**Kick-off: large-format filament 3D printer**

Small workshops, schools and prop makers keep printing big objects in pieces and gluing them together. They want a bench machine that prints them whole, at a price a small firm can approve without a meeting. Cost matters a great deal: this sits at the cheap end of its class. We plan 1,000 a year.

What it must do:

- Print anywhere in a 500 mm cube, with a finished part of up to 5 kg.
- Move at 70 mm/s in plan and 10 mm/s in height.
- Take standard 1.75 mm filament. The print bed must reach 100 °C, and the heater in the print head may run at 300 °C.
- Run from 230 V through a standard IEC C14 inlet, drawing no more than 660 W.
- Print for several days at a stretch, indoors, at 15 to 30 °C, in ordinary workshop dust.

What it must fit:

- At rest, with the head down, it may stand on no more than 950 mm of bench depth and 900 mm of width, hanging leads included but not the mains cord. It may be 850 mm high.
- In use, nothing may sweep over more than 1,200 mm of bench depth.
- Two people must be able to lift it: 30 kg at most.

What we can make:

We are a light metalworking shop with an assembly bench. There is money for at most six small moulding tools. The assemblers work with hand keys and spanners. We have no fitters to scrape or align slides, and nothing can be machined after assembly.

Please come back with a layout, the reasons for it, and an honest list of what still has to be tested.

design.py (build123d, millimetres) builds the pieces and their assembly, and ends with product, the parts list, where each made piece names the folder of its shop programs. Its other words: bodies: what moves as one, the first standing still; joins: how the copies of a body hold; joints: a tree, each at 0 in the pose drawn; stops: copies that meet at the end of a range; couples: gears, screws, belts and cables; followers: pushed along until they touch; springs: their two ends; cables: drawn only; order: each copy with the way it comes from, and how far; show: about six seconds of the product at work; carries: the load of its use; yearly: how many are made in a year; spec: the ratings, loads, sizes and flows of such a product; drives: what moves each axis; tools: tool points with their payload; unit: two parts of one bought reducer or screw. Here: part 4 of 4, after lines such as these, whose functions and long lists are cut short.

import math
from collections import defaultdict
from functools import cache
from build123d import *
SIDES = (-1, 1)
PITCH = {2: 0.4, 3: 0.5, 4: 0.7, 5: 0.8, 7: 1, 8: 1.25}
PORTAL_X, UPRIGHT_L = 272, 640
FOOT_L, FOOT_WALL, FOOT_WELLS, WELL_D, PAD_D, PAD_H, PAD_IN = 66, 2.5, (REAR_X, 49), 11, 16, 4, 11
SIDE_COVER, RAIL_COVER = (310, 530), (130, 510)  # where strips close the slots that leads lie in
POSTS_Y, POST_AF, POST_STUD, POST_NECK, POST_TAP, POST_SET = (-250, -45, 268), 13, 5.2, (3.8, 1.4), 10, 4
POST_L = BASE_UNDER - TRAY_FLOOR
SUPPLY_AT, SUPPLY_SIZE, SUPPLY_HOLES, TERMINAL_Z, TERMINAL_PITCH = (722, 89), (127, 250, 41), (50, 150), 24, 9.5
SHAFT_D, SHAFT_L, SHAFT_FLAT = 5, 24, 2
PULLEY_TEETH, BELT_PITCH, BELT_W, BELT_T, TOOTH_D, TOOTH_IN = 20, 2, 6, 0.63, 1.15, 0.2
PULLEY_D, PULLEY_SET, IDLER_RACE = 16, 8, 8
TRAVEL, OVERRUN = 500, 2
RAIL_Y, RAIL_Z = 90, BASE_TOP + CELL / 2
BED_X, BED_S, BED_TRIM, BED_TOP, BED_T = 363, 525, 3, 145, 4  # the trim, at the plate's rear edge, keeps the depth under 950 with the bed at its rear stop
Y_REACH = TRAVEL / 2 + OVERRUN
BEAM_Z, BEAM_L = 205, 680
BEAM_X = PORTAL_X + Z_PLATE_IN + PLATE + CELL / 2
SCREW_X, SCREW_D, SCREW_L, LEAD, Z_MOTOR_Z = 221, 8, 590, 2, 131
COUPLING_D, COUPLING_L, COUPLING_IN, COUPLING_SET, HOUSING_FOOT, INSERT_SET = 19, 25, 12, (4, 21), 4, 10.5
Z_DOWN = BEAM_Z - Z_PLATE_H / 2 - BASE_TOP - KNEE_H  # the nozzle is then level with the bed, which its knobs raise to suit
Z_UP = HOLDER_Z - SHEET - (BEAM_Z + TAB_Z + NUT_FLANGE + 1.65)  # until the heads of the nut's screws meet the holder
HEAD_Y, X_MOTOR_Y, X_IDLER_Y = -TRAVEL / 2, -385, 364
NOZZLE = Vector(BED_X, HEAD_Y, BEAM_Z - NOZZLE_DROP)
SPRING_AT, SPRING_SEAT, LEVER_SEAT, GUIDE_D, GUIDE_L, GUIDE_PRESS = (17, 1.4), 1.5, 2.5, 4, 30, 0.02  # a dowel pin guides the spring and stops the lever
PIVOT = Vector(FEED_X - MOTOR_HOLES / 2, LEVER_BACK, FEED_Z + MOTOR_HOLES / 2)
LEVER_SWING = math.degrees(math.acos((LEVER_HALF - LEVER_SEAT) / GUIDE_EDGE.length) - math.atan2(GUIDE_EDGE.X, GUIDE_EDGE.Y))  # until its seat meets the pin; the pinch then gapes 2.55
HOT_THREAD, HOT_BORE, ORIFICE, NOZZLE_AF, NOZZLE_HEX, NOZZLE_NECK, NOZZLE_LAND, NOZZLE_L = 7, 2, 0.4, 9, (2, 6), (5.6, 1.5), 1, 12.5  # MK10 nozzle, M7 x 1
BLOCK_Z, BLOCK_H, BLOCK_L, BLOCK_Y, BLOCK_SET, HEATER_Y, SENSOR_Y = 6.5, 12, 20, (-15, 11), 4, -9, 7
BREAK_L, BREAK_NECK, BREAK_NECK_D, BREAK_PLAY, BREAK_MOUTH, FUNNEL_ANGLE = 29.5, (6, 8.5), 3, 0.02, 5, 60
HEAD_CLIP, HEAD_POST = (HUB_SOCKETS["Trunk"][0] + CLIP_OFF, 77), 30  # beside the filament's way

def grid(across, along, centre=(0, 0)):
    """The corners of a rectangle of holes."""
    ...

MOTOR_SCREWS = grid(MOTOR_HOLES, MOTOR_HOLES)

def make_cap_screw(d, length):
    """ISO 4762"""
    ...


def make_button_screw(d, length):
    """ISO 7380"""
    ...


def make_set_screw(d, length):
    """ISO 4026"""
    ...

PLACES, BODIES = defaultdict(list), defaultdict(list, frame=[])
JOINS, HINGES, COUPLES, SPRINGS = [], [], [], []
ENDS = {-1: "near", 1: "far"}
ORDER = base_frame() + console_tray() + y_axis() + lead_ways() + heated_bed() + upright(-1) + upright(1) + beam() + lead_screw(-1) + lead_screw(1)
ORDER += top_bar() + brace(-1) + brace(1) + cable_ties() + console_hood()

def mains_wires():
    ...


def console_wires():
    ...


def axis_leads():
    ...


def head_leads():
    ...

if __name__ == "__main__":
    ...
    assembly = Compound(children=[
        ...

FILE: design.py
        *[place * make_cap_screw(5, 18) for place in PLACES["Cap screw M5x18"]],  # Cap screw M5x18
        *[place * make_cap_screw(8, 45) for place in PLACES["Cap screw M8x45"]],  # Cap screw M8x45
        *[place * make_button_screw(3, 5) for place in PLACES["Button screw M3x5"]],  # Button screw M3x5
        *[place * make_button_screw(3, 6) for place in PLACES["Button screw M3x6"]],  # Button screw M3x6
        *[place * make_button_screw(3, 8) for place in PLACES["Button screw M3x8"]],  # Button screw M3x8
        *[place * make_button_screw(3, 16) for place in PLACES["Button screw M3x16"]],  # Button screw M3x16
        *[place * make_button_screw(4, 5) for place in PLACES["Button screw M4x5"]],  # Button screw M4x5
        *[place * make_button_screw(4, 8) for place in PLACES["Button screw M4x8"]],  # Button screw M4x8
        *[place * make_button_screw(4, 10) for place in PLACES["Button screw M4x10"]],  # Button screw M4x10
        *[place * make_button_screw(5, 6) for place in PLACES["Button screw M5x6"]],  # Button screw M5x6
        *[place * make_button_screw(5, 8) for place in PLACES["Button screw M5x8"]],  # Button screw M5x8
        *[place * make_button_screw(5, 16) for place in PLACES["Button screw M5x16"]],  # Button screw M5x16
        *[place * make_button_screw(5, 25) for place in PLACES["Button screw M5x25"]],  # Button screw M5x25
        *[place * make_button_screw(5, 30) for place in PLACES["Button screw M5x30"]],  # Button screw M5x30
        *[place * make_button_screw(5, 35) for place in PLACES["Button screw M5x35"]],  # Button screw M5x35
        *[place * make_cap_screw(5, 65) for place in PLACES["Cap screw M5x65"]],  # Cap screw M5x65
        *[place * make_cap_screw(5, 70) for place in PLACES["Cap screw M5x70"]],  # Cap screw M5x70

        *[place * make_set_screw(3, 3) for place in PLACES["Set screw M3x3"]],  # Set screw M3x3
        *[place * make_set_screw(3, 4) for place in PLACES["Set screw M3x4"]],  # Set screw M3x4
        *[place * make_set_screw(4, 5) for place in PLACES["Set screw M4x5"]],  # Set screw M4x5
    ])

# ---------------------------------------------------------------- The product

BLACK, DYED, RED, BRIGHT = "#2a2b2f paint", "#2a2b2f anodised aluminium", "#8f1d28 anodised aluminium", "aluminium"
PROFILE, STEEL, ALLOY, BAR_ALLOY = "aluminium 6063-T6", "steel DC01", "aluminium 5052-H32", "aluminium 6061-T6"
MADE = [
    (PROFILE, DYED, "Cross bar", "Side rail", "Upright", "Y rail", "Beam", "Stiffening bracket"),
    (PROFILE, BLACK, "Brace arm", "Brace strut"),
    (PROFILE, BRIGHT, "Heat sink"),
    (ALLOY, BLACK, "Brace lug", "Brace shoe"),
    (BAR_ALLOY, DYED, "Bed carriage", "Belt anchor"),
    (ALLOY, RED, "Head plate", "Head bracket"),
    (ALLOY, BRIGHT, "Bed plate", "Cable tray"),
    (STEEL, BLACK, "Console tray", "Console hood", "Y motor bracket", "Y idler bracket", "Z front plate", "Z rear plate", "Z motor bracket", "Screw holder", "Tensioner bracket", "X motor bracket", "X idler bracket"),
    (STEEL, "zinc steel", "Belt clamp"),
    (BAR_ALLOY, BRIGHT, "Console post", "Wheel spacer", "Long spacer", "Tie spacer", "Idler spacer", "Cooling bar", "Heater block", "Feed lever"),
    ("stainless steel 303", "stainless steel", "Eccentric", "Long eccentric", "Heat break"),
    ("brass C360", "brass", "Nozzle", "Feed wheel", "Pivot bush"),
    ("acetal (POM)", "black plastic", "V-wheel"),
    ("ABS", "#2a2b2f plastic", "Rear foot", "Levelling knob"),
    ("TPE", "#2a2b2f plastic", "Bar cap", "Rail cap"),
    ("PA6-GF30", "black plastic", "Fan duct"),
    ("spring steel", "steel", "Bed spring", "Feed spring"),
    ("spring steel", "#a8967a paint", "Build sheet"),
    ("foam", "dark grey plastic", "Bed insulation"),  # melamine foam for 150 C, stuck on with silicone adhesive
    ("foam", "black plastic", "Screen gasket"),
    ("FR4", "green plastic", "Main board", "Head board"),
]
STANDARD = {"Cap screw": "ISO4762", "Button screw": "ISO7380", "Set screw": "ISO4026", "Countersunk screw": "ISO10642", "Locknut": "ISO7040", "Nut": "ISO4032", "Washer": "ISO7089", "Clinch nut": "CLINCH", "Standoff": "STANDOFF"}


def thread(d, start, end, male=False):
    return {"male": male, "d": d, "pitch": PITCH[d], "from": start, "to": end}


def bought(name, material, finish, grams, *threads, **more):
    return {"bought": name, "material": material, "finish": finish, "grams": grams, **({"threads": list(threads)} if threads else {}), **more}


def stepper(piece, name, grams):
    return {piece: bought(name, "aluminium", BRIGHT, 55, *(thread(3, (x, y, 0), (x, y, -4.5)) for x, y in MOTOR_SCREWS)),
            piece + " stator": bought(name, "steel", BLACK, grams), piece + " shaft": bought(name, "steel", "steel", 9)}


def side_threads(d, outer, inner, z):
    return thread(d, (outer / 2, 0, z), (inner / 2, 0, z)), thread(d, (0, outer / 2, z), (0, inner / 2, z))


PIECES = {name: {"folder": name.lower().replace(" ", "_").replace("-", "_"), "material": material, "finish": finish} for material, finish, *names in MADE for name in names}
PIECES["Console post"]["threads"] = [thread(5, (0, 0, POST_L + POST_NECK[1]), (0, 0, POST_L + POST_STUD), True), thread(5, (0, 0, 0), (0, 0, POST_TAP))]
PIECES["Heater block"]["threads"] = [thread(HOT_THREAD, (0, 0, 0), (0, 0, BLOCK_H)), *(thread(3, (BLOCK_SET - BLOCK_L / 2, y, 0), (BLOCK_SET - BLOCK_L / 2, y, BLOCK_H / 2)) for y in (HEATER_Y, SENSOR_Y))]
PIECES["Heat break"]["threads"] = [thread(HOT_THREAD, (0, 0, 0), (0, 0, BREAK_NECK[0]), True)]
PIECES["Nozzle"]["threads"] = [thread(HOT_THREAD, (0, 0, NOZZLE_HEX[1] + NOZZLE_NECK[1]), (0, 0, NOZZLE_L), True)]
PIECES |= {name: {"bought": f"{STANDARD[kind]} {size}"} for name in PLACES for kind, _, size in [name.rpartition(" ")] if kind in STANDARD}
PIECES |= {f"{piece} bearing {ring} ring": {"bought": f"BEARING {size}"} for piece, size in (("Wheel", 625), ("Pinch", 623)) for ring in ("inner", "outer")}
PIECES |= {
    "Earth stud": {"bought": "STUD M4x10"},
    "Spring guide": {"bought": f"ISO2338 {GUIDE_D}x{GUIDE_L}"},
    "Rubber pad": {"bought": f"FOOT {PAD_D}x{PAD_H}"},
    **{f"Hammer nut M{d}": bought(f"serrated hammer nut M{d} for slot 6", "steel", "zinc steel", 1, thread(d, (0, 0, 1.3), (0, 0, -3.1))) for d in (4, 5)},
    "Ball nut M5": bought("slide-in T-slot nut M5 with sprung ball, for slot 6", "steel", "zinc steel", 2.5, thread(5, (0, 0, 1.3), (0, 0, -3.1))),
    "Slot washer": bought("spacer washer 12 x 4.3 x 3", "steel", "zinc steel", 2.3),
    "Spring washer": bought("spring lock washer M4, DIN 127 B", "steel", "zinc steel", 0.2),
    **stepper("Motor", "stepper motor NEMA 17 x 40, 1.8 deg, 1.5 A, 0.42 N m", 220),
    **stepper("Y motor", "stepper motor NEMA 17 x 48, 1.8 deg, 1.7 A, 0.55 N m", 300),
    "Pulley": bought("GT2 pulley, 20 teeth, bore 5", "aluminium", BRIGHT, 6, *side_threads(3, PULLEY_D, SHAFT_D, PULLEY_SET)),
    "Z pulley": bought("GT2 pulley, 20 teeth, bore 8", "aluminium", BRIGHT, 5, *side_threads(3, PULLEY_D, SCREW_D, PULLEY_SET)),
    "Idler": bought("GT2 idler with ball bearings, bore 5", "aluminium", BRIGHT, 2),
    "Idler race": bought("GT2 idler with ball bearings, bore 5", "steel", "steel", 2),
    "X belt": bought("GT2 belt 6 wide, glass corded, cut to 1534", "rubber", "black rubber", 9, flexible=True),
    "Y belt": bought("GT2 belt 6 wide, glass corded, cut to 1372", "rubber", "black rubber", 8, flexible=True),
    "Z belt": bought("GT2 belt 6 wide, glass corded, endless 1330", "rubber", "black rubber", 8, flexible=True),
    "Lead screw": bought("lead screw Tr8x2 x 590 with flanged brass nut", "stainless steel", "stainless steel", 190),
    "Lead nut": bought("lead screw Tr8x2 x 590 with flanged brass nut", "brass", "brass", 12),
    "Coupling": bought("helical beam coupling 19 x 25, bores 5 and 8", "aluminium", BRIGHT, 14, *side_threads(4, COUPLING_D, SHAFT_D, COUPLING_SET[0]), *side_threads(4, COUPLING_D, SCREW_D, COUPLING_SET[1])),
    "Bearing housing": bought("oval flange bearing KFL08", "zinc", "zinc steel", 20),
    "Bearing insert": bought("oval flange bearing KFL08", "steel", "steel", 12, *side_threads(3, 12, SCREW_D, INSERT_SET)),
    "Switch": bought("home microswitch 13 x 6 with lever, 125 V 3 A", "PA6", "black plastic", 0.7),
    "Switch lever": bought("home microswitch 13 x 6 with lever, 125 V 3 A", "stainless steel", "stainless steel", 0.1),
    "Fan": bought("axial fan 40 x 10, 24 V 1.5 W, holes 4.3 on 32", "PBT-GF30", "black plastic", 14),
    "Blower": bought("radial fan 40 x 10, 24 V 2 W", "PBT-GF30", "black plastic", 13),
    "Probe": bought("bed levelling touch probe, solenoid pin, 5 V 0.3 A", "PC", "#d8d8d4 plastic", 8),
    "Heater cartridge": bought("cartridge heater 6 x 20, 24 V 40 W", "stainless steel", "stainless steel", 3),
    "Thermistor": bought("thermistor NTC 100 k in a 3 x 15 sleeve", "stainless steel", "stainless steel", 0.6),
    "Bed heater": bought("silicone heater mat 500 x 500, 24 V 450 W, with NTC 100 k, 120 C thermal cut-out and an 8 mm PUR lead for continuous flexing", "silicone", "#b5482f rubber", 520),
    "Magnetic mat": bought("self-adhesive flexible magnet sheet 515 x 515 x 1, 120 C", "ferrite rubber", "black rubber", 950),
    "Power supply": bought("enclosed power supply 230 V to 24 V 31 A 750 W, fan cooled", "aluminium", BRIGHT, 1640, *(thread(4, (x, y, 0), (x, y, 4.5)) for x, y in grid(*SUPPLY_HOLES))),
    "Bed switch": bought("MOSFET switching module 24 V 30 A, opto-coupled input, 25 A blade fuse", "FR4", "black plastic", 38),
    "Touch screen": bought("3.5 inch serial touch screen module, 5 V 1 W", "glass", "#15171c plastic", 55),
    "Mains inlet": bought("C14 inlet with 6.3 A fuse and two-pole rocker switch, 250 V, screwed by two ears 59 apart", "PA6", "black plastic", 28),
    "Grommet": bought("push-in grommet, hole 25, bore 19, panel 1", "rubber", "black rubber", 2),
    "Strain relief bushing": bought("strain relief bushing, hole 14 x 12.6, round cord 8", "PA6", "black plastic", 2.1),
    "P-clip": bought("nylon P-clip 8 mm, 10 wide, M4", "PA6", "black plastic", 0.8),
    "Bundle clip": bought("nylon P-clip 7 mm, 10 wide, M4", "PA6", "black plastic", 0.7),
    **{piece: bought(f"soft cover strip for slot 6, cut to {end - start}", "TPE", "black plastic", round(0.012 * (end - start), 1)) for piece, (start, end) in (("Slot cover", SIDE_COVER), ("Long slot cover", RAIL_COVER))},
    "Cable tie": bought("cable tie 3.6 wide", "PA6", "black plastic", 0.7, flexible=True),
    "Lead tie": bought("cable tie 2.5 wide", "PA6", "black plastic", 0.2, flexible=True),
    "Clip post": bought("aluminium round spacer M4 x 30, threaded, outside 8", "aluminium", BRIGHT, 3.2, thread(4, (0, 0, 0), (0, 0, HEAD_POST))),
    "Ring terminal": bought("ring terminal M4 for 1 mm2", "copper", "zinc steel", 1),
    "Probe spacer": bought("round spacer 6 x 3.2 x 12", "aluminium", BRIGHT, 0.7),
    "Board spacer": bought("nylon spacer 6 x 3.2 x 3", "PA6", "white plastic", 0.1),
}

BELT_RATIO, SCREW_RATIO = 360 / (PULLEY_TEETH * BELT_PITCH), -360 / LEAD  # degrees of a motor for each mm

product = {
    "name": "Large-format 3D printer, 500 mm cube",
    "yearly": 1000,
    "pieces": PIECES,
    "bodies": dict(BODIES),
    "joins": JOINS,  # set screws, and screws and plain nuts on motors, beam and head, go in with thread lock, which is not listed
    "joints": [
        {"name": "Y", "type": "slide", "on": "frame", "moves": "bed", "at": (BED_X, 0, RAIL_Z), "axis": (1, 0, 0), "range": [-Y_REACH, Y_REACH]},
        {"name": "Z", "type": "slide", "on": "frame", "moves": "beam", "at": (PORTAL_X, 0, BEAM_Z), "axis": (0, 0, 1), "range": [-Z_DOWN, Z_UP]},
        {"name": "X", "type": "slide", "on": "beam", "moves": "head", "at": (BEAM_X, HEAD_Y, BEAM_Z), "axis": (0, 1, 0), "range": [-OVERRUN, TRAVEL + OVERRUN]},
        {"name": "lever", "type": "hinge", "on": "head", "moves": "lever", "at": tuple(NOZZLE + PIVOT), "axis": (0, 1, 0), "range": [0, LEVER_SWING]},
        *HINGES,
    ],
    "stops": [
        {"joint": "Y", "at": -Y_REACH, "between": ["Bed carriage-1", "Y motor bracket-1"]},
        {"joint": "Y", "at": Y_REACH, "between": ["Bed carriage-1", "Y idler bracket-1"]},
        {"joint": "Z", "at": -Z_DOWN, "between": ["Z front plate-1", "Stiffening bracket-1"]},
        {"joint": "Z", "at": Z_UP, "between": [next(copy for copy in BODIES["beam"] if copy.startswith("Button screw M3x8")), "Screw holder-1"]},
        {"joint": "X", "at": -OVERRUN, "between": ["Head plate-1", "Cap screw M5x6-1"]},
        {"joint": "X", "at": TRAVEL + OVERRUN, "between": ["Head plate-1", "Cap screw M5x6-3"]},
        {"joint": "lever", "at": 0, "between": ["Pinch bearing outer ring-1", "Feed wheel-1"]},
        {"joint": "lever", "at": LEVER_SWING, "between": ["Feed lever-1", "Spring guide-1"]},
    ],
    "couples": [
        {"follows": "Y rotor", "drive": "Y", "ratio": -BELT_RATIO, "between": ["Pulley-1", "Belt clamp-1"], "belt": "Y belt-1"},
        {"follows": "Y idler", "drive": "Y rotor", "between": ["Idler-1", "Pulley-1"], "belt": "Y belt-1"},
        {"follows": "X rotor", "drive": "X", "ratio": -BELT_RATIO, "between": ["Pulley-2", "Belt anchor-1"], "belt": "X belt-1"},
        {"follows": "X idler", "drive": "X", "ratio": -BELT_RATIO, "between": ["Idler-2", "Belt anchor-1"], "belt": "X belt-1"},
        *({"follows": f"{ENDS[s]} Z rotor", "drive": "Z", "ratio": SCREW_RATIO, "between": [f"Lead screw-{k}", f"Lead nut-{k}"], "unit": True} for k, s in enumerate(SIDES, 1)),
        {"follows": "Z idler", "drive": "near Z rotor", "between": ["Idler-3", "Z pulley-1"], "belt": "Z belt-1"},
        {"follows": "Z back idler", "drive": "near Z rotor", "between": ["Idler-4", "Z pulley-1"], "belt": "Z belt-1", "crossed": True},
        *COUPLES,
    ],
    # The drivers are set to 70% of the motors' current, and to 35% on Z: 0.38 N m held on Y, 0.145 on each Z motor, 0.29 on the others. Half of that is rated, and a belt's 26 N at most.
    "drives": [
        {"joint": "Y", "by": ["Y motor-1", "Y motor shaft-1"], "rated": 26, "peak": 60, "speed": 70},
        {"joint": "Z", "by": ["Motor-1", "Motor shaft-1"], "rated": 68, "peak": 136, "speed": 10},  # two motors on screws of 15% efficiency, tied by the Z belt; one is named
        {"joint": "X", "by": ["Motor-4", "Motor shaft-4"], "rated": 23, "peak": 45, "speed": 70},
        {"joint": "feed", "by": ["Motor-3", "Motor shaft-3"], "rated": 0.145, "peak": 0.29, "speed": 430},
    ],
    "tools": [{"on": "Nozzle-1", "at": tuple(NOZZLE), "payload_kg": 0}, {"on": "Build sheet-1", "at": (BED_X, 0, BED_TOP), "payload_kg": 5}],
    "springs": SPRINGS,
    "followers": [{"joint": "Y switch", "between": ["Switch lever-1", "Bed carriage-1"], "toward": -1}, {"joint": "X switch", "between": ["Switch lever-2", "Head plate-1"], "toward": -1}],
    # 230 V, 3 A: inlet with fuse and two-pole rocker (the stop: it cuts every drive and heater) to the supply; earth to the tray's studs, and from them to supply, frame and hood.
    # 24 V, 31 A from the supply, of which 23 are drawn: 19 A by 2.5 mm2 to the bed switch, behind its 25 A fuse, and on by the bed's lead; 4 A by 0.75 mm2 to the main board, behind its 5 A fuse.
    # 5 V, 1 A from the board's step-down converter: controller, screen, probe. 3.3 V from its regulator: card slot.
    # X, Y, near Z and far Z motors: a 2 A driver each, by their own four-core leads. Feed motor: the fifth driver, by the head's cable and board.
    # Cartridge, blower and head fan: the board's MOSFETs, by the head's cable. Case fans: 24 V, the near one from the board and the far one from the supply. Bed switch: the board's gate output.
    # Home switches: inputs, by their own leads. Probe and hot end thermistor: inputs, by the head's cable. Bed thermistor: input, by the bed's lead.
    # Plugs on the main board: JST XH for motors (4 ways), bed gate (3) and case fan (2); PH for screen, switches and bed thermistor. On the head: XH for the cartridge, ZH for its thermistor, PH for the rest.
    # Steppers are counted from home: there are no encoders or brakes.
    "cables": mains_wires() + console_wires() + axis_leads() + head_leads(),
    "order": ORDER,
    "show": [
        {"move": {"X": 100, "Y": -150, "Z": 0.2 - Z_DOWN}, "seconds": 1},
        {"move": {"X": 400, "feed": 360}, "seconds": 1},
        {"move": {"Y": 150, "feed": 720}, "seconds": 1},
        {"move": {"X": 100, "feed": 1080}, "seconds": 1},
        {"move": {"Y": -150, "feed": 1440}, "seconds": 1},
        {"move": {"X": 250, "Y": 240, "Z": 400}, "seconds": 2},
    ],
    "carries": [{"on": ["Build sheet-1"], "newtons": 50}],
    "spec": {"grams": 22500, "volts": 230, "watts": 660, "hot": {"Heater cartridge-1": 300, "Bed heater-1": 100}},
}
